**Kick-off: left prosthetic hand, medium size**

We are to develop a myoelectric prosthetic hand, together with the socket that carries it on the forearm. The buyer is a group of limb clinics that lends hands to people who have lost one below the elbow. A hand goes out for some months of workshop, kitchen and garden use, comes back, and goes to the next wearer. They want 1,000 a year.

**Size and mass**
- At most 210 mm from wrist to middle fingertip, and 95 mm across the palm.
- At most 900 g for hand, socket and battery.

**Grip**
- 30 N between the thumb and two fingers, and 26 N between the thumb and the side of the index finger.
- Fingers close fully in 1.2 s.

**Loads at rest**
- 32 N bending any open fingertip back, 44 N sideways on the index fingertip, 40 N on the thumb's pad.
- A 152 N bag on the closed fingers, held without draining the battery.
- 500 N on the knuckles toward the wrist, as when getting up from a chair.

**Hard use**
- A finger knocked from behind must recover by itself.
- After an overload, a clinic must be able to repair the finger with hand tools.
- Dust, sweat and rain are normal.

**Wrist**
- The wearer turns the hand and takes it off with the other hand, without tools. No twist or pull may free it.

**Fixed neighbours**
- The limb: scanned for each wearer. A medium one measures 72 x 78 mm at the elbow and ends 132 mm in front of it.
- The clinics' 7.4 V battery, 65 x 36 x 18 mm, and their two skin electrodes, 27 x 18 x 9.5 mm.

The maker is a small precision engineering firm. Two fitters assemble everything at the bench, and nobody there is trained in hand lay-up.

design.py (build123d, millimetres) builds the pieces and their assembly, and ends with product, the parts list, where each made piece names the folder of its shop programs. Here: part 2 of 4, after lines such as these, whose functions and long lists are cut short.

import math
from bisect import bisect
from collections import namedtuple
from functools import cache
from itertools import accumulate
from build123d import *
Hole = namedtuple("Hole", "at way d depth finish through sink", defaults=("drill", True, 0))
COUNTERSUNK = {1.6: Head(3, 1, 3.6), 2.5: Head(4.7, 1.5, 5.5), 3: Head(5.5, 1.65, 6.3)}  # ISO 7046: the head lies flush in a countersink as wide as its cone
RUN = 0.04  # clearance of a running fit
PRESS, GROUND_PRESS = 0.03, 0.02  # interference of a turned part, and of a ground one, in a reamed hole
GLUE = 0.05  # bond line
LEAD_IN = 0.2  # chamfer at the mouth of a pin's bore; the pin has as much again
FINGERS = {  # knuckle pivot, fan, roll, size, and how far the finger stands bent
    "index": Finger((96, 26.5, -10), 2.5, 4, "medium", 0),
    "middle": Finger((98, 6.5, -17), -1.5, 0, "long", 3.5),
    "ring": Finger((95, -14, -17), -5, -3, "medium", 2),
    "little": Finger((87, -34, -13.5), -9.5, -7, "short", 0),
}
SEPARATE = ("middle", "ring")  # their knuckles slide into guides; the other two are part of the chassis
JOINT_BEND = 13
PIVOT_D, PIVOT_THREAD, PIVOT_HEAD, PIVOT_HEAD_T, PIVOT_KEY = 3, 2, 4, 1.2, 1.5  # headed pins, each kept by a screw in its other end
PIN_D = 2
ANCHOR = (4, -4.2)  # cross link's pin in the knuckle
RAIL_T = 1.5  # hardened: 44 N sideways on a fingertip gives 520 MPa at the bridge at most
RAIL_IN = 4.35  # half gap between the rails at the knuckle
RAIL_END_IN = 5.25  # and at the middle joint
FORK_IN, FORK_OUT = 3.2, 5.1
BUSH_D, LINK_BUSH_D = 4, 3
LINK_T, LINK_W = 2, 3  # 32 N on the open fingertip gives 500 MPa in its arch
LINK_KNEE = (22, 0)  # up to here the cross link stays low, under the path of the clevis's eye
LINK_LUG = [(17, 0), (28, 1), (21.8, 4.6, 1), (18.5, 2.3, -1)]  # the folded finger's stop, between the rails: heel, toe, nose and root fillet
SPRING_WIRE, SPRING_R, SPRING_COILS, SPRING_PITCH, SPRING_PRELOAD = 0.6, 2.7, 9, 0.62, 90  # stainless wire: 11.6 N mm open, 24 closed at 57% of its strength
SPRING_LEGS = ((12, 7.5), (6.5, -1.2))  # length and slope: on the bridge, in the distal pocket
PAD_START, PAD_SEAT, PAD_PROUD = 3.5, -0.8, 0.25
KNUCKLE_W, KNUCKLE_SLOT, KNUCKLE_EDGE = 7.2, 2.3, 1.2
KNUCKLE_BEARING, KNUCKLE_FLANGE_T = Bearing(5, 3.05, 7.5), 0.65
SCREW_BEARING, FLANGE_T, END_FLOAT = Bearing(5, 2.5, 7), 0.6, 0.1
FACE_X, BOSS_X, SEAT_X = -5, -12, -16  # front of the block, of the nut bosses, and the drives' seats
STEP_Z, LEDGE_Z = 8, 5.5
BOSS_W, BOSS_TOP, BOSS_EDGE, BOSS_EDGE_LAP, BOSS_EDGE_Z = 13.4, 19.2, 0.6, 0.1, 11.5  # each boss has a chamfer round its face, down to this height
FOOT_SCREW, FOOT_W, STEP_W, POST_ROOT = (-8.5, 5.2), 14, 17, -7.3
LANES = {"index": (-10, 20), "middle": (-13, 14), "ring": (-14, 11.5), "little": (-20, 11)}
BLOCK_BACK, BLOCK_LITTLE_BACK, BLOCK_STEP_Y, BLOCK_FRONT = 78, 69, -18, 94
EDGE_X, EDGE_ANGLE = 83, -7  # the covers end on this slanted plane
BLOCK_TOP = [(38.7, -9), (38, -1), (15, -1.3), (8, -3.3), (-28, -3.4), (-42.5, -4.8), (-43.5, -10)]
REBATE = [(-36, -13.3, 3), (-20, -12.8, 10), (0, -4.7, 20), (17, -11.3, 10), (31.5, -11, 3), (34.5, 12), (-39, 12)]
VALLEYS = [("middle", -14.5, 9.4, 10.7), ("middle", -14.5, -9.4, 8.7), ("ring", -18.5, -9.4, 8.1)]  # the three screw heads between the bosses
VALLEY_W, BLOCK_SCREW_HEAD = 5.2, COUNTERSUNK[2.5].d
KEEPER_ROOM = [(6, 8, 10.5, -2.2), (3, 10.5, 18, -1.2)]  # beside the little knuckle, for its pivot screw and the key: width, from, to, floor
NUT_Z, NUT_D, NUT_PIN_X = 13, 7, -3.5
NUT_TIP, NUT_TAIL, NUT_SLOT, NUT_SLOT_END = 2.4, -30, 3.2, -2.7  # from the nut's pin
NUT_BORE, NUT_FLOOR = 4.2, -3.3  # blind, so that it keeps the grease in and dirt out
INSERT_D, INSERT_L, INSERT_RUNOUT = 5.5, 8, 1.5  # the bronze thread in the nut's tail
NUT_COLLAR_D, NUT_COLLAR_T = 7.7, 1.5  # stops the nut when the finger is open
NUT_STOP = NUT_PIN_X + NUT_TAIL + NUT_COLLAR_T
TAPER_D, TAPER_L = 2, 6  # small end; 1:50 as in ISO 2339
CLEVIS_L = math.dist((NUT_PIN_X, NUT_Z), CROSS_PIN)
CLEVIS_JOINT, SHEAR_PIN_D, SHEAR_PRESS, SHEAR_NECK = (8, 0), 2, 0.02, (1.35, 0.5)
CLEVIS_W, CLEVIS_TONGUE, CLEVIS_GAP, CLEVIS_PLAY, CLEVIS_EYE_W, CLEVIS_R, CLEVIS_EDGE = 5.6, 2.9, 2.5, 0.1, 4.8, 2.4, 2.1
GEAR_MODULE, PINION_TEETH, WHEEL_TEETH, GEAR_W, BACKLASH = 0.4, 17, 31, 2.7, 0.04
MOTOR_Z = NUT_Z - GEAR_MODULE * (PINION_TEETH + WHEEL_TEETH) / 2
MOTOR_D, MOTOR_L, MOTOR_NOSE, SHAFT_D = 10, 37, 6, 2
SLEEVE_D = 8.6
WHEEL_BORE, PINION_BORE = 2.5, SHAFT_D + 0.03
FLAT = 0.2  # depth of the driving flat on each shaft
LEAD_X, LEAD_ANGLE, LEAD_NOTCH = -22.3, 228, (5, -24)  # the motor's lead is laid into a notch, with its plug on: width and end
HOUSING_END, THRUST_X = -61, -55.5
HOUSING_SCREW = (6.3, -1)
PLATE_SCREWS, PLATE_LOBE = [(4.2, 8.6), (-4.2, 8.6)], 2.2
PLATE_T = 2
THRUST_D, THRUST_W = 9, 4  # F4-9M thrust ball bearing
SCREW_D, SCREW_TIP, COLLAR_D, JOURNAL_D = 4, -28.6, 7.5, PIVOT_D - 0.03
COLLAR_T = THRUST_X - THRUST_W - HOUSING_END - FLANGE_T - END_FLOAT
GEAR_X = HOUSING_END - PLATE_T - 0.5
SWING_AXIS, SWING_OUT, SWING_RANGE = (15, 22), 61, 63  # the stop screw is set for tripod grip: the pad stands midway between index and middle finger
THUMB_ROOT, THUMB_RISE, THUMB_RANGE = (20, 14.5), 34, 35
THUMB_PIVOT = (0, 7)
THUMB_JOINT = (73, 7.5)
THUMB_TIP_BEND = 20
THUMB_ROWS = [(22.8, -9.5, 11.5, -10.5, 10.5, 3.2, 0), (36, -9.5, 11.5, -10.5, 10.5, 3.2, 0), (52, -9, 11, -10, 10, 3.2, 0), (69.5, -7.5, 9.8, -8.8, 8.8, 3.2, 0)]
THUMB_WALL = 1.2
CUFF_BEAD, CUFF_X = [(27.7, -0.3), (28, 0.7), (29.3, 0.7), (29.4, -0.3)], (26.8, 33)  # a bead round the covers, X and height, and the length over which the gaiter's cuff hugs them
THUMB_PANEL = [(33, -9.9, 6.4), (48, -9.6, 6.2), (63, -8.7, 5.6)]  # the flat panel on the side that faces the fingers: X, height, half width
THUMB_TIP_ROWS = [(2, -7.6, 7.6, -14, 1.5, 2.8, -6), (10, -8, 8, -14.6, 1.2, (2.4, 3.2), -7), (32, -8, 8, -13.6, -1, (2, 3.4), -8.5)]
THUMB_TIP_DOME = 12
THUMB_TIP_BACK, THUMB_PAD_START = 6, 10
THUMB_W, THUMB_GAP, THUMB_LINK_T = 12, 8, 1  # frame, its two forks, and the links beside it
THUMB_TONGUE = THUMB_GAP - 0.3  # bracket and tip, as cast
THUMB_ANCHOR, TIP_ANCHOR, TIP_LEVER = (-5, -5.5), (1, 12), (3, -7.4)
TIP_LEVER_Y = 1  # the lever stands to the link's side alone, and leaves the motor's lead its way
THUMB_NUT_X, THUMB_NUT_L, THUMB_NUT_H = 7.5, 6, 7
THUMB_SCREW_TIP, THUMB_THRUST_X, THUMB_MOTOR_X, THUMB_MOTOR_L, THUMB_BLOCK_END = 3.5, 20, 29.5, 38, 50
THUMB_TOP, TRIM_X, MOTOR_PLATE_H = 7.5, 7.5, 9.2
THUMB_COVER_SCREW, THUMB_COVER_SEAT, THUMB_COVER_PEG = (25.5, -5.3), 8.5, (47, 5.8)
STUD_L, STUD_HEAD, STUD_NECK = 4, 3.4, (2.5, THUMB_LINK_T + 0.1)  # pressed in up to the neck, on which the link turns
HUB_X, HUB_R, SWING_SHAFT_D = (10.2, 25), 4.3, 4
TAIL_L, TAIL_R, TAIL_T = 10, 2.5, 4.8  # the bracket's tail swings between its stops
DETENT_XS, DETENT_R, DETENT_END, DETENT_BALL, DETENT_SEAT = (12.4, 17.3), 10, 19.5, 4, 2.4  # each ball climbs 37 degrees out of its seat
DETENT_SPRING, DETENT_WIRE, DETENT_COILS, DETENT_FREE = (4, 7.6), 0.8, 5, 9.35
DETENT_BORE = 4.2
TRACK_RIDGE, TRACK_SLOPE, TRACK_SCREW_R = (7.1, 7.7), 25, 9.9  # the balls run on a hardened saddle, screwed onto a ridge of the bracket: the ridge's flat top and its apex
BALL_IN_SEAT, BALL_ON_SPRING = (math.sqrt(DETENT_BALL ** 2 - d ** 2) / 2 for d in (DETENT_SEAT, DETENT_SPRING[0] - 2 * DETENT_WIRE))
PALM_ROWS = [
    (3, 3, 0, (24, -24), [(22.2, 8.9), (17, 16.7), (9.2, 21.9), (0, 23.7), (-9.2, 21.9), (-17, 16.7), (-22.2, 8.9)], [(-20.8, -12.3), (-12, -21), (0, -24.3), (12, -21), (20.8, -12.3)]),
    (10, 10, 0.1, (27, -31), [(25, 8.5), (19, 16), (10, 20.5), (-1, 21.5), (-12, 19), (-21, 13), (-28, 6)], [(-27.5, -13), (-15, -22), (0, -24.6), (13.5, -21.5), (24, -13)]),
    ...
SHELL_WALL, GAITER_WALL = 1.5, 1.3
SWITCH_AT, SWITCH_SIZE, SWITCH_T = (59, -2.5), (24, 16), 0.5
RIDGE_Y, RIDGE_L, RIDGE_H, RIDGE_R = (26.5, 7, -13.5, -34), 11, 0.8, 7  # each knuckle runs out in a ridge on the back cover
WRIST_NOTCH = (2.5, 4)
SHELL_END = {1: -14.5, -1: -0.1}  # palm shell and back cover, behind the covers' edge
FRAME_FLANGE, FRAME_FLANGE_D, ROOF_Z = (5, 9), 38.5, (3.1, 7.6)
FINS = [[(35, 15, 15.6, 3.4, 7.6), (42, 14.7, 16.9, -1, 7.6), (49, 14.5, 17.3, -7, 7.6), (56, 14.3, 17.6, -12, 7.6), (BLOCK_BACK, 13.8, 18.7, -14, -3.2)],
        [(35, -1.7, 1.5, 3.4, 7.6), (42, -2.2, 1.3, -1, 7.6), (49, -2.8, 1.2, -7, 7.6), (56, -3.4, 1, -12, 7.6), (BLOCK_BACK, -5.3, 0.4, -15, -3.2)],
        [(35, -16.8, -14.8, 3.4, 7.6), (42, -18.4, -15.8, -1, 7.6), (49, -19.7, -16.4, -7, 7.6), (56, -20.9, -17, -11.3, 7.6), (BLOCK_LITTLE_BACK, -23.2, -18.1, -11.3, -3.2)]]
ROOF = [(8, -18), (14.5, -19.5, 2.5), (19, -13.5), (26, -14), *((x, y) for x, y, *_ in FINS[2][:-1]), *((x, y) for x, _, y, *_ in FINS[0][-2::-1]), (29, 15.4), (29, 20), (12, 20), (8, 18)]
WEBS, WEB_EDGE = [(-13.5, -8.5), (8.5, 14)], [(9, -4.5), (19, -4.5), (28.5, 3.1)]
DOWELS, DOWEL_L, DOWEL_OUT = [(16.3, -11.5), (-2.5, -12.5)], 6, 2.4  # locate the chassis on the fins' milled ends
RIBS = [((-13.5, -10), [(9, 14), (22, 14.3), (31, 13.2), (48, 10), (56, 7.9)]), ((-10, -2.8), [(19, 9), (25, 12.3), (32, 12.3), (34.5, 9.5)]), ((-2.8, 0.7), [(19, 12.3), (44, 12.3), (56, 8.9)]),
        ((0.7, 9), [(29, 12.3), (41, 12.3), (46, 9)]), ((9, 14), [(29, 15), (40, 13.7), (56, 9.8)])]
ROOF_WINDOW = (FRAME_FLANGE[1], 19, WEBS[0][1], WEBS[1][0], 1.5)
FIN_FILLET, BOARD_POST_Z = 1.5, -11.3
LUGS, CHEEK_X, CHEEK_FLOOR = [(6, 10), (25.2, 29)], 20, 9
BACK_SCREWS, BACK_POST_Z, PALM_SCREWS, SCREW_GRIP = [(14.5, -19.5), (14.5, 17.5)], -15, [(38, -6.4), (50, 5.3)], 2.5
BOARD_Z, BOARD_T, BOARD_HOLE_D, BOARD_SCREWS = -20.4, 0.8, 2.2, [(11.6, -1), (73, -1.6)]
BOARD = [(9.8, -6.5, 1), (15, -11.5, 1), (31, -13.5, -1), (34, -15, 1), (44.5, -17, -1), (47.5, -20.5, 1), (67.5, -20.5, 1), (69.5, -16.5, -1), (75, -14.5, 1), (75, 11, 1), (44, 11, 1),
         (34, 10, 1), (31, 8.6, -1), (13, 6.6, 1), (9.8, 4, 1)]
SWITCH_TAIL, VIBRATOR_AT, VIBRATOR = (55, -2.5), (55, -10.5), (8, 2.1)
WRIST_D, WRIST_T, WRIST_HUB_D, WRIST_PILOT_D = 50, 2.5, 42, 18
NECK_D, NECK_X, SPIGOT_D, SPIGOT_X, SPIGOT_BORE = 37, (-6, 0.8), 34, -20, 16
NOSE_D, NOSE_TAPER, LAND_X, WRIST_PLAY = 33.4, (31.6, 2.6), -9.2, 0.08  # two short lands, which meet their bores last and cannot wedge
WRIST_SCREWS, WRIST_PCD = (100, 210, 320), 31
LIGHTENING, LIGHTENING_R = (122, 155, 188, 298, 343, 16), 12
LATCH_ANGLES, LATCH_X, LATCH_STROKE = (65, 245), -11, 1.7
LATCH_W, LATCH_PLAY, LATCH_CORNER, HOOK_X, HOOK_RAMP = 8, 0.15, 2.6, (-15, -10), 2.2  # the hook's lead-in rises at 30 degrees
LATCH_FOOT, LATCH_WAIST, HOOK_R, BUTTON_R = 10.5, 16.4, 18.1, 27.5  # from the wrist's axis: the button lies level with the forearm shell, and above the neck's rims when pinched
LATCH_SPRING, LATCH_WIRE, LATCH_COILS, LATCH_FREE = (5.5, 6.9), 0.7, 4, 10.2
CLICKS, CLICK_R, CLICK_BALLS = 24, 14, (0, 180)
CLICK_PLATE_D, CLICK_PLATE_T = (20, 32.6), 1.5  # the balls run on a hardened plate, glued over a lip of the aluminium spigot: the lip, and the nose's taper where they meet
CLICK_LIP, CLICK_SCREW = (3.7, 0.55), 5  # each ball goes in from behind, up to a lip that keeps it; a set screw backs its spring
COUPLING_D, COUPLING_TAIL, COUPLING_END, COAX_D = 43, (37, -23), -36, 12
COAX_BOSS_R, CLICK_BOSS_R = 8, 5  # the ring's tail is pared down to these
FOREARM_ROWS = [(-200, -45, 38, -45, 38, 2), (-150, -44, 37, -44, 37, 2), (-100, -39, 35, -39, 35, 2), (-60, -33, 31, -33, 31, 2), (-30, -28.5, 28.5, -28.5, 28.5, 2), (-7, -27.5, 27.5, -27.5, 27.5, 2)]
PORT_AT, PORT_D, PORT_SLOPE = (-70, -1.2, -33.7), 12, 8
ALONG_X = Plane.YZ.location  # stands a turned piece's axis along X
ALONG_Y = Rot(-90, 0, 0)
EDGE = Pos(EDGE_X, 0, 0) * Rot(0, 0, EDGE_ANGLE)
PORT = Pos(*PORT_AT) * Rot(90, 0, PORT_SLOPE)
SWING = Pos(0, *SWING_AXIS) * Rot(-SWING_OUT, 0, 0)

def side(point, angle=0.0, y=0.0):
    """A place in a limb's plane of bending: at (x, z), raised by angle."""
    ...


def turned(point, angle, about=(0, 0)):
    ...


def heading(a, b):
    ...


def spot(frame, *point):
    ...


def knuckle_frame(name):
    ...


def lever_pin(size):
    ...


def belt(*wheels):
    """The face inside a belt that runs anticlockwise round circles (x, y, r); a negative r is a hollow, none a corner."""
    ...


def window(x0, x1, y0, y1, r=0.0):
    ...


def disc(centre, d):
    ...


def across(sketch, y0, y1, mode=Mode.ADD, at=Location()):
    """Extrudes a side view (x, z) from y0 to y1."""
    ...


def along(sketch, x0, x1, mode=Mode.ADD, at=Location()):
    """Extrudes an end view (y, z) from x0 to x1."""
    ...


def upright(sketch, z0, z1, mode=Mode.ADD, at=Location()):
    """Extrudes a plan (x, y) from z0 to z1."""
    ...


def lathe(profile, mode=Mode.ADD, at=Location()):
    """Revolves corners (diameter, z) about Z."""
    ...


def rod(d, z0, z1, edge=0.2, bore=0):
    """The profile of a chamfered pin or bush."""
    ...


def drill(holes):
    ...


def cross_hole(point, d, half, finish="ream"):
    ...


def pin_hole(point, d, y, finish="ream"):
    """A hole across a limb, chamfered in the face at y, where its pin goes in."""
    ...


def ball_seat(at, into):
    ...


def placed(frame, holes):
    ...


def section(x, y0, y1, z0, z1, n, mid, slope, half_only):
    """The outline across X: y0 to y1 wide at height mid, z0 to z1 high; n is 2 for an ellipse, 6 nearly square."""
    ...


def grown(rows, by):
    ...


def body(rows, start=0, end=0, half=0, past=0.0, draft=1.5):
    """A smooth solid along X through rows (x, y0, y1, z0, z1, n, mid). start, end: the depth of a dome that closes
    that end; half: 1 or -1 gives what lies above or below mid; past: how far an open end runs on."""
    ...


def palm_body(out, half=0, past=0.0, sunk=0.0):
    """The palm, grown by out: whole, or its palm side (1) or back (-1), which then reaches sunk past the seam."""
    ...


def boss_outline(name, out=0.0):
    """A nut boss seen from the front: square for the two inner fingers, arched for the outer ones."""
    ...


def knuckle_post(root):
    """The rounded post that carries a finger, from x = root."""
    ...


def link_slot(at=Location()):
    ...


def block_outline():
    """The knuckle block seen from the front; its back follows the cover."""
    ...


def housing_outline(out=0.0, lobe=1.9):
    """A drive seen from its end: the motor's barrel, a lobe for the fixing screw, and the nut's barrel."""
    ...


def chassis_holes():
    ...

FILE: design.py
def boss_chamfer(name):
    """What the chamfer takes: a V of 90 degrees, with its tip just outside the boss."""
    tip = BOSS_X - BOSS_EDGE - BOSS_EDGE_LAP
    with BuildPart() as chips:
        for s, rises, mode in ((1, (-0.1, 1), Mode.ADD), (-1, (-0.2, 1.1), Mode.SUBTRACT)):
            add(Solid.make_loft([Plane.YZ.offset(tip + rise) * boss_outline(name, BOSS_EDGE_LAP + s * rise).outer_wire() for rise in rises], ruled=True), mode=mode)
        along(window(-BOSS_W, BOSS_W, BOSS_EDGE_Z, 30), SEAT_X, FACE_X, Mode.INTERSECT)
    return chips.part


@cache
def chassis_blank():
    """The chassis as milled, before its holes and slots."""
    with BuildPart() as chassis:
        along(block_outline(), BLOCK_LITTLE_BACK, BLOCK_FRONT)
        along(window(-70, 70, -40, 40) - belt(*REBATE), -30, 0, Mode.SUBTRACT, EDGE)  # rebate for the covers
        for name, lane in LANES.items():
            at = knuckle_frame(name)
            along(boss_outline(name), -22, BOSS_X, at=at)
            along(window(*lane, -20, 30), FACE_X, 15, Mode.SUBTRACT, at)
            step = (lane[0] if name == "little" else -STEP_W / 2, lane[1] if name == "index" else STEP_W / 2, LEDGE_Z if name in SEPARATE else STEP_Z)
            along(window(*step, 30), BOSS_X, 15, Mode.SUBTRACT, at)
        along(window(-60, 60, -40, 40), 50, BLOCK_LITTLE_BACK, Mode.SUBTRACT)
        along(window(BLOCK_STEP_Y, 60, -40, 40), 50, BLOCK_BACK, Mode.SUBTRACT)
        along(window(-22, 0, BLOCK_TOP[4][1], 40), 50, BLOCK_BACK, Mode.SUBTRACT)
        for name, x, y, z in VALLEYS:
            along(belt((y, z - 2, VALLEY_W / 2), (y, 30, VALLEY_W / 2)), x, 5, Mode.SUBTRACT, knuckle_frame(name))
        for width, y0, y1, floor in KEEPER_ROOM:
            along(belt((y0, 0, width / 2), (y1, 0, width / 2)), floor, 15, Mode.SUBTRACT, knuckle_frame("little"))
        for name in FINGERS:
            at = knuckle_frame(name)
            along(housing_outline(0.3), -30, SEAT_X, Mode.SUBTRACT, at)  # seat of the drive
            if name in SEPARATE:
                along(window(-(KNUCKLE_W + RUN) / 2, (KNUCKLE_W + RUN) / 2, -20, 10), BOSS_X, 0, Mode.SUBTRACT, at)
            else:
                add(at * knuckle_post(POST_ROOT))
    return chassis.part


def make_chassis():
    with BuildPart() as chassis:
        add(chassis_blank())
        for name in ("index", "little"):
            link_slot(knuckle_frame(name))
        add([knuckle_frame(name) * boss_chamfer(name) for name in FINGERS], mode=Mode.SUBTRACT)
        drill(chassis_holes())
    return chassis.part


# ---------------------------------------------------------------- Finger linkage
def strap(points, width, eyes):
    """A flat link along points, with a round eye at each end."""
    with BuildSketch() as outline:
        for a, b in zip(points, points[1:]):
            add(belt((*a, width / 2), (*b, width / 2)))
        for point, d in zip((points[0], points[-1]), eyes):
            add(disc(point, d))
    return outline.face()


def eye_holes(length, diameters, thickness):
    return [Hole((x, 0, thickness), (0, 0, -1), d, thickness, "ream") for x, d in zip((0, length), diameters)]


def flat_link(outline, holes, thickness):
    with BuildPart() as link:
        upright(outline, 0, thickness)
        drill(holes)
    return link.part


def cross_link(size):
    """Outline and holes. It dips under the knuckle's pivot and arches over the return spring. Its lug meets the clevis end on when the finger is folded from behind."""
    length = math.dist(ANCHOR, lever_pin(size))
    with BuildSketch() as outline:
        add(strap([(0, 0), (5, -0.7), LINK_KNEE, (length - 4.5, 2.3), (length, 0)], LINK_W, (4.2, 4.8)))
        add(belt(*LINK_LUG))
    return outline.face(), eye_holes(length, (PIN_D + 0.07, LINK_BUSH_D), LINK_T)


def make_cross_link(size):
    return flat_link(*cross_link(size), LINK_T)


def turned_piece(profile, holes=()):
    with BuildPart() as piece:
        lathe(profile)
        drill(holes)
    return piece.part


def flanged_bush(bearing, flange_t, bore):
    d, width, flange = bearing
    return [*rod(d + PRESS, flange_t - width, 0, 0.3, bore)[:3], (d + PRESS, 0), (flange, 0), *rod(flange, 0, flange_t, 0.3, bore)[3:]]


KNUCKLE_BUSH = flanged_bush(KNUCKLE_BEARING, KNUCKLE_FLANGE_T, PIVOT_D + 0.02)
SCREW_BUSH = flanged_bush(SCREW_BEARING, FLANGE_T, PIVOT_D + 0.03)  # the press closes it by 0.02, which leaves 0.04 on the journal
JOINT_BUSH = rod(BUSH_D + 0.05, -FORK_OUT, FORK_OUT, 0.15, PIVOT_D)
LINK_BUSH = rod(LINK_BUSH_D + PRESS, 0.2 - FORK_IN, FORK_IN - 0.2, 0.15, PIN_D + RUN + PRESS)  # its thin wall closes by the whole press


def make_knuckle_bush():
    return turned_piece(KNUCKLE_BUSH)


def make_screw_bush():
    return turned_piece(SCREW_BUSH)


def make_joint_bush():
    return turned_piece(JOINT_BUSH)


def make_link_bush():
    return turned_piece(LINK_BUSH)


PIVOT_PINS = {"Knuckle": 2 * (RAIL_IN + RAIL_T) + 0.1, "Joint": 2 * (RAIL_END_IN + RAIL_T) + 0.1, "Thumb": THUMB_W + 0.1}  # the screw seats on the pin's end, not on the fork


def pivot_pin(kind, d=PIVOT_D - 0.03):
    """Profile, tapped hole, and the hole that the key's socket is broached in."""
    length = PIVOT_PINS[kind]
    holes = [Hole((0, 0, -length), (0, 0, 1), PIVOT_THREAD, 3.8, "tap", False), Hole((0, 0, PIVOT_HEAD_T), (0, 0, -1), PIVOT_KEY, PIVOT_HEAD_T + 0.6, through=False)]
    return [*rod(d, -length, 0, 0.15)[:3], (d, 0), (PIVOT_HEAD, 0), *rod(PIVOT_HEAD, 0, PIVOT_HEAD_T)[3:]], holes


def make_pivot_pin(kind):
    with BuildPart() as pin:
        add(turned_piece(*pivot_pin(kind)))
        hex_socket(PIVOT_KEY + RUN, 0, PIVOT_HEAD_T)
    return pin.part


def spring_legs():
    """Root and tip of each leg of the return spring, from the middle joint."""
    half = SPRING_COILS * SPRING_PITCH / 2
    frames = [side((0, 0), slope + JOINT_BEND * k, half * (2 * k - 1)) for k, (_, slope) in enumerate(SPRING_LEGS)]
    return [(spot(at, 0, 0, -SPRING_R), spot(at, s * length, 0, -SPRING_R)) for at, s, (length, _) in zip(frames, (-1, 1), SPRING_LEGS)]


def make_return_spring():
    half = (SPRING_COILS + 1) * SPRING_PITCH / 2 + 0.01
    with BuildPart() as spring:
        lathe(rod(2 * SPRING_R + SPRING_WIRE + 0.04, -half, half, 0.1, 2 * SPRING_R - SPRING_WIRE - 0.04), at=ALONG_Y)
        for root, tip in spring_legs():
            extrude(Plane(root, z_dir=Vector(tip) - Vector(root)) * disc((0, 0), SPRING_WIRE), math.dist(root, tip))
    return spring.part


CLEVIS_FORK_HOLES = [cross_hole((0, 0), TAPER_D + 0.13, CLEVIS_TONGUE / 2), cross_hole(CLEVIS_JOINT, SHEAR_PIN_D, CLEVIS_W / 2)]
CLEVIS_EYE_HOLES = [cross_hole(CLEVIS_JOINT, SHEAR_PIN_D, CLEVIS_GAP / 2), pin_hole((CLEVIS_L, 0), PIN_D, CLEVIS_EYE_W / 2)]
SHEAR_NECKS = [(s * (CLEVIS_GAP - CLEVIS_PLAY) - SHEAR_NECK[1]) / 2 for s in (-1, 1)]
SHEAR_PIN = rod(SHEAR_PIN_D + SHEAR_PRESS, -CLEVIS_W / 2, CLEVIS_W / 2, 0.15)


@cache
def clevis_fork_casting():
    with BuildPart() as casting:
        across(belt((0, 0, CLEVIS_R), (*CLEVIS_JOINT, CLEVIS_R)), -3, 3)
        edge = [(-3, CLEVIS_TONGUE / 2), (3.2, CLEVIS_TONGUE / 2), (4.4, CLEVIS_W / 2), (12, CLEVIS_W / 2)]
        upright(belt(*((x, -y) for x, y in edge), *edge[::-1]), -4, 4, Mode.INTERSECT)
        along(window(-CLEVIS_W / 2, CLEVIS_W / 2, -CLEVIS_R - 0.15, CLEVIS_R - 0.05, CLEVIS_EDGE), -3, 12, Mode.INTERSECT)  # rounded, to pass into the nut's bore
        upright(window(CLEVIS_JOINT[0] - CLEVIS_R - 0.2, 14, -CLEVIS_GAP / 2, CLEVIS_GAP / 2, 0.3), -4, 4, Mode.SUBTRACT)
    return casting.part


@cache
def clevis_eye_casting():
    with BuildPart() as casting:
        across(belt((*CLEVIS_JOINT, CLEVIS_R), (CLEVIS_L, 0, CLEVIS_R - 0.2)), CLEVIS_PLAY - CLEVIS_GAP / 2, CLEVIS_GAP / 2 - CLEVIS_PLAY)
        across(disc((CLEVIS_L, 0), 4.5), -CLEVIS_EYE_W / 2, CLEVIS_EYE_W / 2)
    return casting.part


def make_shear_pin():
    d, width = SHEAR_NECK
    with BuildPart() as pin:
        lathe(SHEAR_PIN)
        for z in SHEAR_NECKS:
            upright(disc((0, 0), 2 * SHEAR_PIN_D) - disc((0, 0), d), z, z + width, Mode.SUBTRACT)
    return pin.part


def drilled(blank, holes):
    with BuildPart() as piece:
        add(blank)
        drill(holes)
    return piece.part


def make_clevis_fork():
    return drilled(clevis_fork_casting(), CLEVIS_FORK_HOLES)


def make_clevis_eye():
    return drilled(clevis_eye_casting(), CLEVIS_EYE_HOLES)


# ---------------------------------------------------------------- Finger drive
NUT_MOUTH = NUT_TAIL + NUT_COLLAR_T
SPINDLE_NUT = [*rod(NUT_D - RUN, NUT_MOUTH, 0, 0.1, INSERT_D + 0.1)[:3], *rod(NUT_D - RUN, 0, NUT_TIP, 0.5)[3:], (0, NUT_FLOOR), (NUT_BORE, NUT_FLOOR),
               (NUT_BORE, NUT_MOUTH + INSERT_RUNOUT), (INSERT_D + 0.1, NUT_MOUTH + INSERT_RUNOUT)]
NUT_TAP = Hole((0, 0, NUT_MOUTH), (0, 0, 1), INSERT_D, INSERT_L - 0.5, "tap", False)
NUT_HOLES = [Hole((s * NUT_D / 2, 0, 0), (-s, 0, 0), TAPER_D + more, NUT_D / 2, "ream") for s, more in ((1, -0.01), (-1, 0.08))]
NUT_INSERT = [*rod(NUT_COLLAR_D, NUT_TAIL, 0, 0.3, SCREW_D)[:3], (NUT_COLLAR_D, NUT_MOUTH), (INSERT_D, NUT_MOUTH), *rod(INSERT_D, 0, NUT_TAIL + INSERT_L, 0.3, SCREW_D)[3:]]


def make_nut_insert():
    return turned_piece(NUT_INSERT)


def make_spindle_nut():
    with BuildPart() as nut:
        lathe(SPINDLE_NUT)
        upright(window(-NUT_SLOT / 2, NUT_SLOT / 2, -5, 5), NUT_SLOT_END, 5, Mode.SUBTRACT)
        drill([NUT_TAP, *NUT_HOLES])
    return nut.part


# The screws stand on the face that bears on the thrust bearing
LEAD_SCREW_L = SCREW_TIP - THRUST_X + THRUST_W
JOURNAL_END, STUB_END = GEAR_X - THRUST_X + THRUST_W, GEAR_X - GEAR_W - THRUST_X + THRUST_W
THUMB_SCREW_L, THUMB_COLLAR_T = THUMB_THRUST_X + THRUST_W - THUMB_SCREW_TIP, 3.4
COLLAR_SCREW_X = THUMB_THRUST_X + THRUST_W + THUMB_COLLAR_T / 2
THREAD_START, STUB_D = THRUST_W + 0.5, WHEEL_BORE + GROUND_PRESS


def screw_profile(length, plain):
    return [(COLLAR_D, 0), (SCREW_D, 0), (SCREW_D, length - plain - 0.5), (SCREW_D - 1, length - plain), (SCREW_D - 1, length), (0, length)]


LEAD_SCREW = [*rod(STUB_D, STUB_END, 0)[:3], (STUB_D, JOURNAL_END), (JOURNAL_D, JOURNAL_END), (JOURNAL_D, -COLLAR_T), (COLLAR_D, -COLLAR_T), *screw_profile(LEAD_SCREW_L, 0.4)]
THUMB_SCREW = [*rod(COLLAR_D, -THUMB_COLLAR_T, 0)[:3], *screw_profile(THUMB_SCREW_L, 1.3)]
THUMB_SCREW_HOLES = [Hole((0, 0, -THUMB_COLLAR_T), (0, 0, 1), SHAFT_D + 0.01, 3.7, "ream", False), Hole((COLLAR_D / 2, 0, -THUMB_COLLAR_T / 2), (-1, 0, 0), 2, COLLAR_D / 2 - 0.5, "tap")]


def flatted(profile, d, z0, z1):
    with BuildPart() as shaft:
        lathe(profile)
        upright(window(d / 2 - FLAT, d, -d, d), z0, z1, Mode.SUBTRACT)
    return shaft.part


def make_lead_screw():
    return flatted(LEAD_SCREW, STUB_D, STUB_END, JOURNAL_END)


def gear_blank(teeth, bore):
    return rod(GEAR_MODULE * (teeth + 2), 0, GEAR_W, 0.1, bore)


def spur_gear(teeth, bore):
    """Involute teeth of 20 degrees"""
    pitch_r = GEAR_MODULE * teeth / 2
    base, root, top = pitch_r * math.cos(math.radians(20)), pitch_r - 1.25 * GEAR_MODULE, pitch_r + GEAR_MODULE

    def flank(r, s, k):
        involute = [math.tan(a) - a for a in (math.radians(20), math.acos(min(base / r, 1)))]
        half = (math.pi * GEAR_MODULE / 2 - BACKLASH) / (2 * pitch_r) + involute[0] - involute[1]
        return turned((r, 0), 360 * k / teeth + s * math.degrees(half))

    edges = []
    for k in range(teeth):
        up, down = ([flank(r, s, k) for r in (root, pitch_r, top)] for s in (-1, 1))
        edges += [Edge.make_three_point_arc(*up), Edge.make_line(up[2], down[2]), Edge.make_three_point_arc(*down[::-1]), Edge.make_line(down[0], flank(root, -1, k + 1))]
    with BuildPart() as gear:
        upright(Face(Wire(edges)), 0, GEAR_W)
        upright(disc((0, 0), bore) & window(-bore, bore / 2 - FLAT, -bore, bore), 0, GEAR_W, Mode.SUBTRACT)
    return gear.part


def make_pinion():
    return spur_gear(PINION_TEETH, PINION_BORE)


def make_gear_wheel():
    return spur_gear(WHEEL_TEETH, WHEEL_BORE)


HOUSING_HOLES = [
    Hole((SEAT_X, *HOUSING_SCREW), (-1, 0, 0), 1.6, 3.8, "tap", False),
    *[Hole((HOUSING_END, *at), (1, 0, 0), 1.6, 3.8, "tap", False) for at in PLATE_SCREWS],
]
NOTCH_PATH = [turned((r, 0), LEAD_ANGLE, (0, MOTOR_Z)) for r in (2, 8)]


def make_drive_housing():
    """An extrusion that guides the nut and holds the motor beside it"""
    with BuildPart() as housing:
        along(housing_outline(), HOUSING_END, SEAT_X)
        lathe(rod(SLEEVE_D - RUN, SEAT_X - 1, BOSS_X, 0.3), at=Pos(0, 0, NUT_Z) * ALONG_X)
        along(disc((0, NUT_Z), NUT_D), HOUSING_END, BOSS_X, Mode.SUBTRACT)
        along(disc((0, NUT_Z), NUT_COLLAR_D + 0.1), HOUSING_END, NUT_STOP, Mode.SUBTRACT)
        along(disc((0, NUT_Z), THRUST_D + 0.1), HOUSING_END, THRUST_X, Mode.SUBTRACT)
        along(disc((0, MOTOR_Z), MOTOR_D + 0.1), HOUSING_END, SEAT_X, Mode.SUBTRACT)
        along(belt((0, MOTOR_Z, 2.2), (0, NUT_Z, 2.2)), HOUSING_END, THRUST_X, Mode.SUBTRACT)
        along(belt(*((*at, LEAD_NOTCH[0] / 2) for at in NOTCH_PATH)), LEAD_NOTCH[1], SEAT_X, Mode.SUBTRACT)
        drill(HOUSING_HOLES)
    return housing.part


GEAR_PLATE_HOLES = [Hole((*at, 0), (0, 0, 1), d, PLATE_T, finish, sink=sink) for at, d, finish, sink in
                    (((0, NUT_Z), SCREW_BEARING.d, "ream", 0), ((0, MOTOR_Z), MOTOR_NOSE, "tap", 0), *((at, 1.7, "drill", COUNTERSUNK[1.6].cone) for at in PLATE_SCREWS))]


def make_gear_plate():
    return flat_link(housing_outline(lobe=PLATE_LOBE), GEAR_PLATE_HOLES, PLATE_T)


# ---------------------------------------------------------------- Thumb
def on_bracket(point):
    return turned(point, THUMB_RISE, THUMB_ROOT)


def stud_hole(point, s):
    return Hole((point[0], s * THUMB_W / 2, point[1]), (0, -s, 0), PIN_D, STUD_L - THUMB_LINK_T, "ream", False, PIN_D + LEAD_IN)


DETENT_ANGLES = (SWING_OUT - 90 - SWING_RANGE, SWING_OUT - 90)
TAIL = turned((TAIL_L, 0), sum(DETENT_ANGLES) / 2)
TRACK = Rot(sum(DETENT_ANGLES) / 2 - 90, 0, 0) * Pos(sum(DETENT_XS) / 2, 0, 0)
TRACK_L = DETENT_END - HUB_X[0]
TIP_PIN = turned(TIP_LEVER, -THUMB_TIP_BEND, THUMB_JOINT)
BRACKET_HOLES = [
    Hole((HUB_X[1], 0, 0), (-1, 0, 0), SWING_SHAFT_D + 0.03, HUB_X[1] - HUB_X[0], "ream", sink=SWING_SHAFT_D + 3 * LEAD_IN),
    Hole((HUB_X[1], *TAIL), (-1, 0, 0), 3.1, 2.1, through=False),  # magnet
    pin_hole(on_bracket(THUMB_PIVOT), PIVOT_D, -THUMB_TONGUE / 2),
    cross_hole(on_bracket(THUMB_ANCHOR), PIN_D, THUMB_W / 2),
    stud_hole(on_bracket(TIP_ANCHOR), 1),
    *placed(side(THUMB_ROOT, THUMB_RISE), [Hole((TRIM_X, 0, 13.3), (0, 0, -1), 3, 5, "tap")]),
    *placed(TRACK, [Hole((0, 0, TRACK_RIDGE[0]), (0, 0, -1), 1.6, 3, "tap", False)]),
]
TRACK_HOLES = [Hole((0, 0, DETENT_R), (0, 0, -1), 1.8, DETENT_R - TRACK_RIDGE[0], sink=COUNTERSUNK[1.6].cone + 2 * (DETENT_R - TRACK_SCREW_R)),
               *[ball_seat((x - TRACK.position.X, *turned((0, DETENT_R), s * SWING_RANGE / 2)), (0, *turned((0, -1), s * SWING_RANGE / 2))) for x in DETENT_XS for s in (1, -1)]]


def detent_sector():
    return disc((0, 0), 2 * DETENT_R) & belt((0, 0), *(turned((0, 2 * DETENT_R), s * (SWING_RANGE / 2 + 15)) for s in (-1, 1)))


def track_ridge():
    apex, r = (0, TRACK_RIDGE[1]), 3.2
    return belt((0, -5), turned((12, 0), -TRACK_SLOPE, apex), (0, apex[1] - r / math.cos(math.radians(TRACK_SLOPE)), r), turned((-12, 0), TRACK_SLOPE, apex))


def track_casting():
    with BuildPart() as casting:
        along(detent_sector() - track_ridge(), -TRACK_L / 2, TRACK_L / 2)
    return casting.part


def make_detent_track():
    return drilled(track_casting(), TRACK_HOLES)


@cache
def bracket_casting():
    """Hub, ridge for the detent track, stop tail, and the horn that carries the thumb's pivot, its two anchors and the trim screw"""
    half = THUMB_TONGUE / 2
    with BuildPart() as casting:
        across(belt((HUB_X[0], 0), (20.5, 0), (*on_bracket(THUMB_ANCHOR), 2.5), (19, 10.3), (*on_bracket(THUMB_PIVOT), 2.9), on_bracket((2.7, 8.7)),
                    (*on_bracket((8.5, 10.8)), 2.1), (*on_bracket(TIP_ANCHOR), 1.9), (HUB_X[0], 17)), -half, half)
        across(disc(on_bracket(THUMB_ANCHOR), 4.5), -THUMB_W / 2, THUMB_W / 2)
        across(disc(on_bracket(TIP_ANCHOR), 3.6), 0, THUMB_W / 2)
        along(disc((0, 0), 2 * HUB_R), *HUB_X)
        along(detent_sector() & track_ridge() & window(-DETENT_R, DETENT_R, -1, TRACK_RIDGE[0]), -TRACK_L / 2, TRACK_L / 2, at=TRACK)
        along(belt((0, 0, HUB_R - 1), (*TAIL, TAIL_R)), HUB_X[1] - TAIL_T, HUB_X[1])
    return casting.part


def make_thumb_bracket():
    return drilled(bracket_casting(), BRACKET_HOLES)


THUMB_BORES = [(MOTOR_D, THUMB_MOTOR_X), (MOTOR_D - 0.2, THUMB_MOTOR_X - 0.6), (THRUST_D + 0.1, THUMB_THRUST_X), (SCREW_D + 0.3, THUMB_THRUST_X - 2)]
THUMB_FORKS = [(-10, 5), (THUMB_JOINT[0] - 5, 90)]

THUMB_FRAME_HOLES = [
    *[cross_hole(point, PIVOT_D, THUMB_W / 2) for point in (THUMB_PIVOT, THUMB_JOINT)],
    Hole((COLLAR_SCREW_X, 0, THUMB_TOP), (0, 0, -1), 2.2, 3.4),  # the way to the collar's set screw
    *[Hole((x, s * THUMB_W / 2, z), (0, -s, 0), d, depth, finish, False) for s in (1, -1) for (x, z), d, depth, finish in
      ((THUMB_COVER_SCREW, 1.6, 3, "tap"), (THUMB_COVER_PEG, 1.7, 2, "drill"))],
]


@cache
def thumb_frame_blank():
    """A block round motor and thrust bearing, two rails for the nut, and a fork at each end"""
    way_top = (THUMB_NUT_H + 2 * RUN) / 2
    with BuildPart() as frame:
        across(belt((6.5, -6), (20, -6), (23, -7), (31, -7), (34, -6), (THUMB_BLOCK_END, -6), (THUMB_BLOCK_END + 2.2, 3, -2.2), (69, 5.2), (THUMB_JOINT[0], THUMB_JOINT[1] + 0.3, 2.6), (66, THUMB_TOP),
                    (5, THUMB_TOP), (*THUMB_PIVOT, 3), (3, way_top), (17.3, way_top - 1.6, -1.6), (17.3, 1.6 - way_top, -1.6), (6.5, -way_top)), -THUMB_W / 2, THUMB_W / 2)
        for x0, x1 in THUMB_FORKS:
            upright(window(x0, x1, -THUMB_GAP / 2, THUMB_GAP / 2, 1.6), 0, 15, Mode.SUBTRACT)
    return frame.part


def motor_plate_slot():
    return belt(*((THUMB_MOTOR_X - PLATE_T / 2, s * MOTOR_PLATE_H / 2, PLATE_T / 2 + RUN) for s in (-1, 1)))


def make_thumb_frame():
    with BuildPart() as frame:
        add(thumb_frame_blank())
        for d, x in THUMB_BORES:
            along(disc((0, 0), d), x, THUMB_BLOCK_END + 5, Mode.SUBTRACT)
        across(motor_plate_slot(), -THUMB_W, THUMB_W, Mode.SUBTRACT)
        drill(THUMB_FRAME_HOLES)
    return frame.part


def motor_plate():
    """Lies in a slot of the frame, holds the motor by its nose, and takes the screw's thrust when the thumb opens"""
    return window(-THUMB_W / 2 + 0.1, THUMB_W / 2 - 0.1, -MOTOR_PLATE_H / 2, MOTOR_PLATE_H / 2, 0.5), [Hole((0, 0, 0), (0, 0, 1), MOTOR_NOSE, PLATE_T, "tap")]


def make_motor_plate():
    return flat_link(*motor_plate(), PLATE_T)


THUMB_NUT_HOLES = [cross_hole((0, 0), PIN_D, THUMB_W / 2), Hole((THUMB_NUT_L / 2, 0, 0), (-1, 0, 0), SCREW_D, THUMB_NUT_L, "tap")]


def thumb_nut_blank():
    with BuildPart() as blank:
        across(window(-THUMB_NUT_L / 2, THUMB_NUT_L / 2, -THUMB_NUT_H / 2, THUMB_NUT_H / 2, 0.8), -THUMB_W / 2, THUMB_W / 2)
    return blank.part


def make_thumb_nut():
    return drilled(thumb_nut_blank(), THUMB_NUT_HOLES)


def make_thumb_screw():
    return turned_piece(THUMB_SCREW, THUMB_SCREW_HOLES)


def drive_link():
    length = math.dist(THUMB_ANCHOR, (THUMB_NUT_X, 0))
    return belt((0, 0, 2.1), (length, 0, 2.1)), eye_holes(length, (STUD_NECK[0] + 0.08,) * 2, THUMB_LINK_T)


def tip_link():
    length = math.dist(TIP_ANCHOR, TIP_PIN)
    return strap([(0, 0), (23, -2.3), (length, 0)], LINK_W, (4.2, 4.2)), eye_holes(length, (STUD_NECK[0] + 0.08,) * 2, THUMB_LINK_T)


def make_drive_link():
    return flat_link(*drive_link(), THUMB_LINK_T)


def make_tip_link():
    return flat_link(*tip_link(), THUMB_LINK_T)


STUD_D = PIN_D + GROUND_PRESS
LINK_STUD = [*rod(STUD_D, -STUD_L, 0)[:3], (STUD_D, -STUD_NECK[1]), (STUD_NECK[0], -STUD_NECK[1]), (STUD_NECK[0], 0), (STUD_HEAD, 0), *rod(STUD_HEAD, 0, 0.6)[3:]]


def make_link_stud():
    return turned_piece(LINK_STUD)


def post(at, d, z0, z1, mode=Mode.ADD, draft=1.0):
    """A moulded boss or its hole, d across at z0 and drafted wider toward z1."""
    lathe([(0, z0), (d, z0), (d + 2 * abs(z1 - z0) * math.tan(math.radians(draft)), z1), (0, z1)], mode, Pos(*at, 0))


@cache
def thumb_cover_room(half):
    with BuildPart() as room:
        add(body([(*row[:6], -half) for row in grown(THUMB_ROWS, -THUMB_WALL)], half=half, past=0.5))
        post(THUMB_COVER_SCREW, 4.4, half * THUMB_W / 2, half * 14, Mode.SUBTRACT)
        post(THUMB_COVER_PEG, 2.3, half * THUMB_W / 2, half * 14, Mode.SUBTRACT)
        post(THUMB_COVER_PEG, 1.5, half * (THUMB_W / 2 - 1.5), half * 7, Mode.SUBTRACT)
    return room.part


@cache
def thumb_cover_windows(half):
    with BuildPart() as windows:
        seat = half * THUMB_COVER_SEAT
        lathe([(0, half * THUMB_W / 2), (1.8, half * THUMB_W / 2), (1.8, seat - half * 0.9), (3.1, seat - half * 0.25), (3.3, half * 14), (0, half * 14)], at=Pos(*THUMB_COVER_SCREW, 0))
    return windows.part


def thumb_band(rows, half=0):
    """A band round the root of the thumb's covers, through rows (x, height over the covers)."""
    rings = [(x, *grown(THUMB_ROWS[:1], out)[0][1:]) for x, out in rows]
    return Solid.make_loft([section(*ring[:5], (ring[5], ring[5]), 0, math.tan(math.radians(1.5)), half) for ring in rings], ruled=True)


@cache
def thumb_cover_form(half):
    panel = [Wire.make_polygon([(x, y, 0), (x, y + 0.2, half * w), (x, y + 2, half * (w + 0.5)), (x, y + 2, 0)]) for x, y, w in THUMB_PANEL]
    with BuildPart() as form:
        add(body(THUMB_ROWS, half=half))
        add(thumb_band(CUFF_BEAD, half))
        add(Solid.make_loft(panel))
        extrude(Pos(0, 0, -half) * belt((70.5, 2.5), (75, 2.5), (75, 14), (57, 14)), 14, dir=(0, 0, half), taper=-1, mode=Mode.SUBTRACT)  # clears the joint's ears
        extrude(Pos(0, 0, -half) * belt((69.8, 4), (64, -12), (75, -12), (75, 4)), 14, dir=(0, 0, half), taper=-1, mode=Mode.SUBTRACT)  # and the bent tip
    return form.part


def make_thumb_cover(half):
    with BuildPart() as cover:
        add(thumb_cover_form(half))
        add(thumb_cover_room(half), mode=Mode.SUBTRACT)
        add(thumb_cover_windows(half), mode=Mode.SUBTRACT)
    return cover.part


THUMB_TIP_HOLES = [pin_hole((0, 0), PIVOT_D, -THUMB_TONGUE / 2), stud_hole(TIP_LEVER, 1)]


def thumb_tip_peg(gap=0.0):
    lathe([(0, THUMB_PAD_START - 1), (10 + 2 * gap, THUMB_PAD_START - 1), (8 + 2 * gap, 24), (6.2, 26 + gap), (0, 26 + gap)], at=Pos(0, 0, -6.5) * ALONG_X)


@cache
def thumb_tip_casting():
    with BuildPart() as casting:
        add(body(THUMB_TIP_ROWS, end=THUMB_TIP_DOME))
        along(window(-12, 12, -20, 5), THUMB_TIP_BACK, THUMB_PAD_START, Mode.INTERSECT)
        across(belt((0, 0, 2.8), (7, -11), (7, 0.5)), -THUMB_TONGUE / 2, TIP_LEVER_Y)
        across(belt((0, 0, 2.8), (*TIP_LEVER, 2.6), (7, -12), (7, 0.5)), TIP_LEVER_Y, THUMB_TONGUE / 2)
        across(belt((*TIP_LEVER, 2.4), (7, -11), (7, -3)), TIP_LEVER_Y, THUMB_W / 2)
        thumb_tip_peg()
    return casting.part


def make_thumb_tip():
    return drilled(thumb_tip_casting(), THUMB_TIP_HOLES)


@cache
def thumb_pad_form():
    with BuildPart() as form:
        add(body(grown(THUMB_TIP_ROWS, PAD_PROUD), end=THUMB_TIP_DOME))
        along(window(-12, 12, -20, 5), THUMB_PAD_START + GLUE, 40, Mode.INTERSECT)
    return form.part


def thumb_pad_room():
    with BuildPart() as room:
        thumb_tip_peg(GLUE)
    return room.part


def make_thumb_pad():
    with BuildPart() as pad:
        add(thumb_pad_form())
        add(thumb_pad_room(), mode=Mode.SUBTRACT)
    return pad.part


# ---------------------------------------------------------------- Palm frame, shells and board
TAIL_AT = spot(SWING, HUB_X[1] - TAIL_T / 2, *TAIL)
STOP_Y = (TAIL_AT[1] - TAIL_R, 2 * SWING_AXIS[0] - TAIL_AT[1] + TAIL_R)  # lateral stop face, and the tip of the stop screw
DETENT_Z = SWING_AXIS[1] - DETENT_R - BALL_IN_SEAT
WRIST_SCREW_AT = [turned((WRIST_PCD / 2, 0), a) for a in WRIST_SCREWS]
FRAME_HOLES = [
    Hole((FRAME_FLANGE[0] - 1.2, 0, 0), (1, 0, 0), WRIST_PILOT_D, 5.7, through=False),
    *[Hole((FRAME_FLANGE[0], *at), (1, 0, 0), 3.4, 4) for at in WRIST_SCREW_AT],
    Hole((LUGS[1][1], *SWING_AXIS), (-1, 0, 0), SWING_SHAFT_D - GROUND_PRESS, LUGS[1][1] - LUGS[0][0] + 1, "ream", sink=SWING_SHAFT_D + 3 * LEAD_IN),
    *[Hole((x, SWING_AXIS[0], DETENT_Z + 1.2), (0, 0, -1), DETENT_BORE, 1.2 + BALL_ON_SPRING + DETENT_SPRING[1], through=False) for x in DETENT_XS],
    *[Hole((BLOCK_BACK, *at), (-1, 0, 0), PIN_D, DOWEL_L - DOWEL_OUT, "ream", False, PIN_D + 3 * LEAD_IN) for at in DOWELS],
    Hole((TAIL_AT[0], STOP_Y[1] + 4.5, TAIL_AT[2]), (0, -1, 0), 3, 4, "tap"),
    *[Hole((*at, BACK_POST_Z), (0, 0, 1), 2, 4.3, "tap", False) for at in BACK_SCREWS],
    *[Hole((*at, BOARD_Z), (0, 0, 1), 2, 4, "tap", False) for at in BOARD_SCREWS],
    *[Hole((*at, ROOF_Z[1]), (0, 0, -1), 2, 5.5, "tap", False) for at in PALM_SCREWS],
    *[hole for name, x, y, z in VALLEYS for hole in placed(knuckle_frame(name), [Hole((x - 5, y, z), (-1, 0, 0), 2.5, 7.8, "tap", False)])],
]


def fin_fillet(row, s):
    """The section of the fillet between the roof and a fin's side that looks toward s x Y."""
    x, y, z, r = row[0], row[2 if s > 0 else 1], max(ROOF_Z[0], row[3] + FIN_FILLET + 0.1), FIN_FILLET
    corners = [(x, y + s * r, z), (x, y + s * r, z + 1), (x, y - s, z + 1), (x, y - s, z), (x, y, z - r)]
    return Wire([*Wire.make_polygon(corners, close=False).edges(), Edge.make_tangent_arc(corners[-1], (0, 0, 1), corners[0])])


@cache
def frame_casting(stock=0.0):
    """Wrist flange, a ribbed roof over the drives, three fins that reach between them to the chassis, and the thumb's pedestal"""
    y, z = SWING_AXIS
    with BuildPart() as casting:
        upright(belt(*ROOF) - window(*ROOF_WINDOW), *ROOF_Z)
        along(disc((0, 0), FRAME_FLANGE_D), *FRAME_FLANGE)
        for rows in FINS:
            add(Solid.make_loft([Plane.YZ.offset(x) * window(*sides).outer_wire() for x, *sides in rows], ruled=True))
        for rows, s in ((FINS[0], -1), (FINS[1], 1), (FINS[1], -1), (FINS[2], 1)):
            add(Solid.make_loft([fin_fillet(row, s) for row in rows[:-1]], ruled=True))
        for *_, (x, *sides) in FINS if stock else ():
            along(window(*sides), x, x + stock)
        for ys, crest in RIBS:
            across(belt((crest[0][0], ROOF_Z[1]), (crest[-1][0], ROOF_Z[1]), *crest[::-1]), *ys)
        for ys in WEBS:
            across(belt(*WEB_EDGE, (FRAME_FLANGE[1], ROOF_Z[0])), *ys)
        for at in BACK_SCREWS:
            upright(disc(at, 4.8), BACK_POST_Z, ROOF_Z[1])
        rear, front = BOARD_SCREWS
        upright(belt((FRAME_FLANGE[1], rear[1] - 2.2), (*rear, 2.2), (FRAME_FLANGE[1], rear[1] + 2.2)), BOARD_Z, BOARD_POST_Z)
        upright(disc(front, 4), BOARD_Z, BOARD_POST_Z)
        for lug in LUGS:
            along(belt((y - 4, ROOF_Z[0]), (y + 4, ROOF_Z[0]), (y, z, 4)), *lug)
        upright(window(LUGS[0][1], CHEEK_X, y - 3.5, y + 3.5), ROOF_Z[0] - 4.5, z - DETENT_R - 0.4)
        cheeks = window(STOP_Y[0] - 3, STOP_Y[1] + 4.5, ROOF_Z[0], TAIL_AT[2] + 2.6) - window(STOP_Y[0], STOP_Y[1] + 1, CHEEK_FLOOR, 30, 1)
        along(cheeks, CHEEK_X, LUGS[1][1])
    return casting.part


def make_palm_frame():
    return drilled(frame_casting(), FRAME_HOLES)


def shell_screws(half):
    """Each screw of the palm shell (1) or back cover (-1), with the height at which its boss meets the frame."""
    return [(at, ROOF_Z[1]) for at in PALM_SCREWS] if half > 0 else [(at, BACK_POST_Z) for at in BACK_SCREWS]


def switch_outline(out=0.0):
    with BuildSketch() as outline:
        with Locations(SWITCH_AT):
            Ellipse(SWITCH_SIZE[0] / 2 + out, SWITCH_SIZE[1] / 2 + out)
    return outline.face()


@cache
def shell_form(half):
    with BuildPart() as form:
        add(palm_body(0, half))
        for y, finger in zip(RIDGE_Y, FINGERS.values()) if half < 0 else ():
            point, normal = palm_body(0, half).find_intersection_points(Axis((EDGE_X - y * math.tan(math.radians(EDGE_ANGLE)), y, -40), (0, 0, 1)))[0]
            crest = Plane(point + normal * RIDGE_H, normal.cross(Vector(*turned((1, 0), finger.fan))).cross(normal), normal).location
            along(disc((0, -RIDGE_R), 2 * RIDGE_R) & window(-9, 9, -4, 1), -1.3 * RIDGE_L, 3, at=crest * side((0, 0), heading((0, 0), (RIDGE_L, RIDGE_H))))
        along(window(-70, 70, -40, 40), SHELL_END[half], 30, Mode.SUBTRACT, EDGE)
    return form.part


@cache
def shell_room(half):
    with BuildPart() as room:
        add(palm_body(-SHELL_WALL, half, 0.5, 1))
        for at, z in shell_screws(half):
            post(at, 6.2, z, half * 30, Mode.SUBTRACT)
        along(window(-70, 70, -40, 40), SHELL_END[half] + 0.5, 30, Mode.SUBTRACT, EDGE)
    return room.part


@cache
def shell_windows(half):
    with BuildPart() as windows:
        for at, z in shell_screws(half):
            post(at, 2.3, z, half * 30)
            post(at, 3.9, z + half * SCREW_GRIP, half * 30)
        if half > 0:  # round the thumb's pedestal
            add(Solid.make_loft([Pos(0, 0, z) * window(5.3 - more, 44 + more, -0.5 - more, 28.5 + more, 4 + more).outer_wire() for z, more in ((1.5, 0), (30, 0.5))], ruled=True))
        else:  # for the switch's tail and its plug, and a notch to prise the cover off
            post(SWITCH_TAIL, 5, -24, -30)
            extrude(Pos(0, 0, -27) * window(0, PALM_ROWS[0][0] + WRIST_NOTCH[0], -WRIST_NOTCH[1] / 2, WRIST_NOTCH[1] / 2, 0.5), 6, taper=1)
    return windows.part


def shell(half):
    with BuildPart() as moulding:
        add(shell_form(half))
        add(shell_room(half), mode=Mode.SUBTRACT)
        add(shell_windows(half), mode=Mode.SUBTRACT)
    return moulding.part


def make_palm_shell():
    return shell(1)


def make_back_cover():
    return shell(-1)


def make_control_board():
    with BuildPart() as board:
        upright(belt(*BOARD), 0, BOARD_T)
        for at in BOARD_SCREWS:
            upright(disc(at, BOARD_HOLE_D), 0, BOARD_T, Mode.SUBTRACT)
    return board.part


# ---------------------------------------------------------------- Wrist and forearm socket
WRIST_PLATE = [(COAX_D, NECK_X[1]), (NECK_D + RUN, NECK_X[1]), *rod(WRIST_D, 0, WRIST_T, 0.5, NECK_D + RUN)[:-1], (WRIST_HUB_D, WRIST_T), *rod(WRIST_HUB_D, 0, FRAME_FLANGE[0], 0.5)[3:-1],
               (WRIST_PILOT_D - RUN, FRAME_FLANGE[0]), *rod(WRIST_PILOT_D - RUN, 0, FRAME_FLANGE[0] + 2, 0.5, COAX_D)[3:]]
WRIST_PLATE_HOLES = [Hole((*at, FRAME_FLANGE[0]), (0, 0, -1), 3.4, FRAME_FLANGE[0]) for at in WRIST_SCREW_AT]
CLICK_PLATE_BORE, CLICK_PLATE_X = CLICK_PLATE_D[0] + 2 * GLUE, SPIGOT_X + CLICK_PLATE_T
CLICK_PLATE = [(CLICK_PLATE_BORE, SPIGOT_X), (NOSE_TAPER[0], SPIGOT_X), (CLICK_PLATE_D[1], CLICK_PLATE_X), (CLICK_PLATE_BORE + 2 * LEAD_IN, CLICK_PLATE_X), (CLICK_PLATE_BORE, CLICK_PLATE_X - LEAD_IN)]
WRIST_SPIGOT = [(SPIGOT_BORE, SPIGOT_X + 0.3), (CLICK_PLATE_D[0], SPIGOT_X + 0.3), *((d, CLICK_PLATE_X + GLUE) for d in CLICK_PLATE_D), (NOSE_D - WRIST_PLAY, SPIGOT_X + NOSE_TAPER[1]), (NOSE_D - WRIST_PLAY, LAND_X - 1), (SPIGOT_D - WRIST_PLAY, LAND_X),
                (SPIGOT_D - WRIST_PLAY, NECK_X[0]), *rod(NECK_D, *NECK_X, 0.4, SPIGOT_BORE)[1:]]
LATCHES = [Rot(angle - 90, 0, 0) for angle in LATCH_ANGLES]
LATCH_FLOOR = LATCH_FOOT - LATCH_STROKE
LATCH_HOLE = Hole((LATCH_X, 0, LATCH_FOOT), (0, 0, 1), LATCH_SPRING[0] + 0.2, LATCH_SPRING[1] - LATCH_STROKE)
SPIGOT_HOLES = [
    *[Hole((*at, NECK_X[1]), (0, 0, -1), 3, 4.8, "tap", False) for at in WRIST_SCREW_AT],
    *[Hole((*turned((LIGHTENING_R, 0), a), NECK_X[1]), (0, 0, -1), 6, 16, through=False) for a in LIGHTENING],
]
CLICK_PLATE_HOLES = [ball_seat((*turned((CLICK_R, 0), 360 * k / CLICKS), SPIGOT_X), (0, 0, 1)) for k in range(CLICKS)]
COUPLING_FACE, COUPLING_FLOOR = NECK_X[0] - 0.1, SPIGOT_X - 0.2
GROOVE_D = NECK_D + 0.4
COUPLING_RING = [*rod(COUPLING_TAIL[0], COUPLING_END, 0, 0.5, COAX_D)[:3], COUPLING_TAIL, *rod(COUPLING_D, COUPLING_TAIL[1], 0, 0.5)[1:3],
                 (COUPLING_D, FOREARM_ROWS[-1][0]), (WRIST_D, FOREARM_ROWS[-1][0]), (WRIST_D, COUPLING_FACE), (SPIGOT_D + 1.4, COUPLING_FACE),
                 (SPIGOT_D, COUPLING_FACE - 0.8), (SPIGOT_D, HOOK_X[0] + 0.6), (NOSE_D, HOOK_X[0]), (NOSE_D, COUPLING_FLOOR), (COAX_D, COUPLING_FLOOR)]
CLICK_X, CLICK_AT = SPIGOT_X - BALL_IN_SEAT, [turned((CLICK_R, 0), a) for a in CLICK_BALLS]
COUPLING_HOLES = [hole for at in CLICK_AT for hole in (
    Hole((*at, COUPLING_END), (0, 0, 1), CLICK_SCREW, 6.5, "tap", False),
    Hole((*at, COUPLING_END), (0, 0, 1), DETENT_BORE, COUPLING_FLOOR - CLICK_LIP[1] - COUPLING_END, through=False),
    Hole((*at, COUPLING_END), (0, 0, 1), CLICK_LIP[0], COUPLING_FLOOR - COUPLING_END))]


def make_wrist_plate():
    return turned_piece(WRIST_PLATE, WRIST_PLATE_HOLES)


def latch_pocket(play=0.0):
    """Seen from outside. It is open toward the wrist plate, which shuts the latch in"""
    return window(HOOK_X[0] + play, NECK_X[1] + LATCH_W, play - LATCH_W / 2, LATCH_W / 2 - play, LATCH_CORNER)


def make_wrist_spigot():
    with BuildPart() as spigot:
        lathe(WRIST_SPIGOT)
        for at in LATCHES:
            upright(latch_pocket(), LATCH_FLOOR, BUTTON_R, Mode.SUBTRACT, ALONG_X.inverse() * at)
        drill(SPIGOT_HOLES)
    return spigot.part


def make_click_plate():
    return turned_piece(CLICK_PLATE, CLICK_PLATE_HOLES)


def make_wrist_latch():
    """From the hand's side: a heel that stops under the wrist plate's rim, the button in the wrist's neck, a waist that clears the coupling ring, and the hook."""
    nose, hook, near, far, heel = HOOK_X[0], HOOK_X[1] - WRIST_PLAY, NECK_X[0] + 0.3, -0.3, NECK_X[1] - LATCH_PLAY / 2
    with BuildPart() as latch:
        across(belt((nose, LATCH_FOOT), (heel, LATCH_FOOT), (heel, HOOK_R), (far, HOOK_R), (far - 1, BUTTON_R - 1, 1), (near + 1, BUTTON_R - 1, 1), (near, LATCH_WAIST),
                    (hook, LATCH_WAIST), (hook, HOOK_R), (hook - 1.1, HOOK_R), (nose, HOOK_R - HOOK_RAMP)), -LATCH_W, LATCH_W)
        upright(latch_pocket(LATCH_PLAY / 2), 0, 30, Mode.INTERSECT)
        drill([LATCH_HOLE])
    return latch.part


def make_coupling_ring():
    bosses = belt(*(boss for at in CLICK_AT for boss in ((*at, CLICK_BOSS_R), (0, 0, COAX_BOSS_R))))
    with BuildPart() as ring:
        lathe(COUPLING_RING)
        upright(disc((0, 0), WRIST_D) - bosses, COUPLING_END, COUPLING_TAIL[1], Mode.SUBTRACT)
        upright(disc((0, 0), GROOVE_D), *HOOK_X, Mode.SUBTRACT)
        drill(COUPLING_HOLES)
    return ring.part


PORT_HOLES = placed(PORT, [Hole((0, -1, 0), (0, 1, 0), PORT_D + 4 * GLUE, 4)])
CUP = Pos(FOREARM_ROWS[0][0], sum(FOREARM_ROWS[0][1:3]) / 2, sum(FOREARM_ROWS[0][3:5]) / 2)
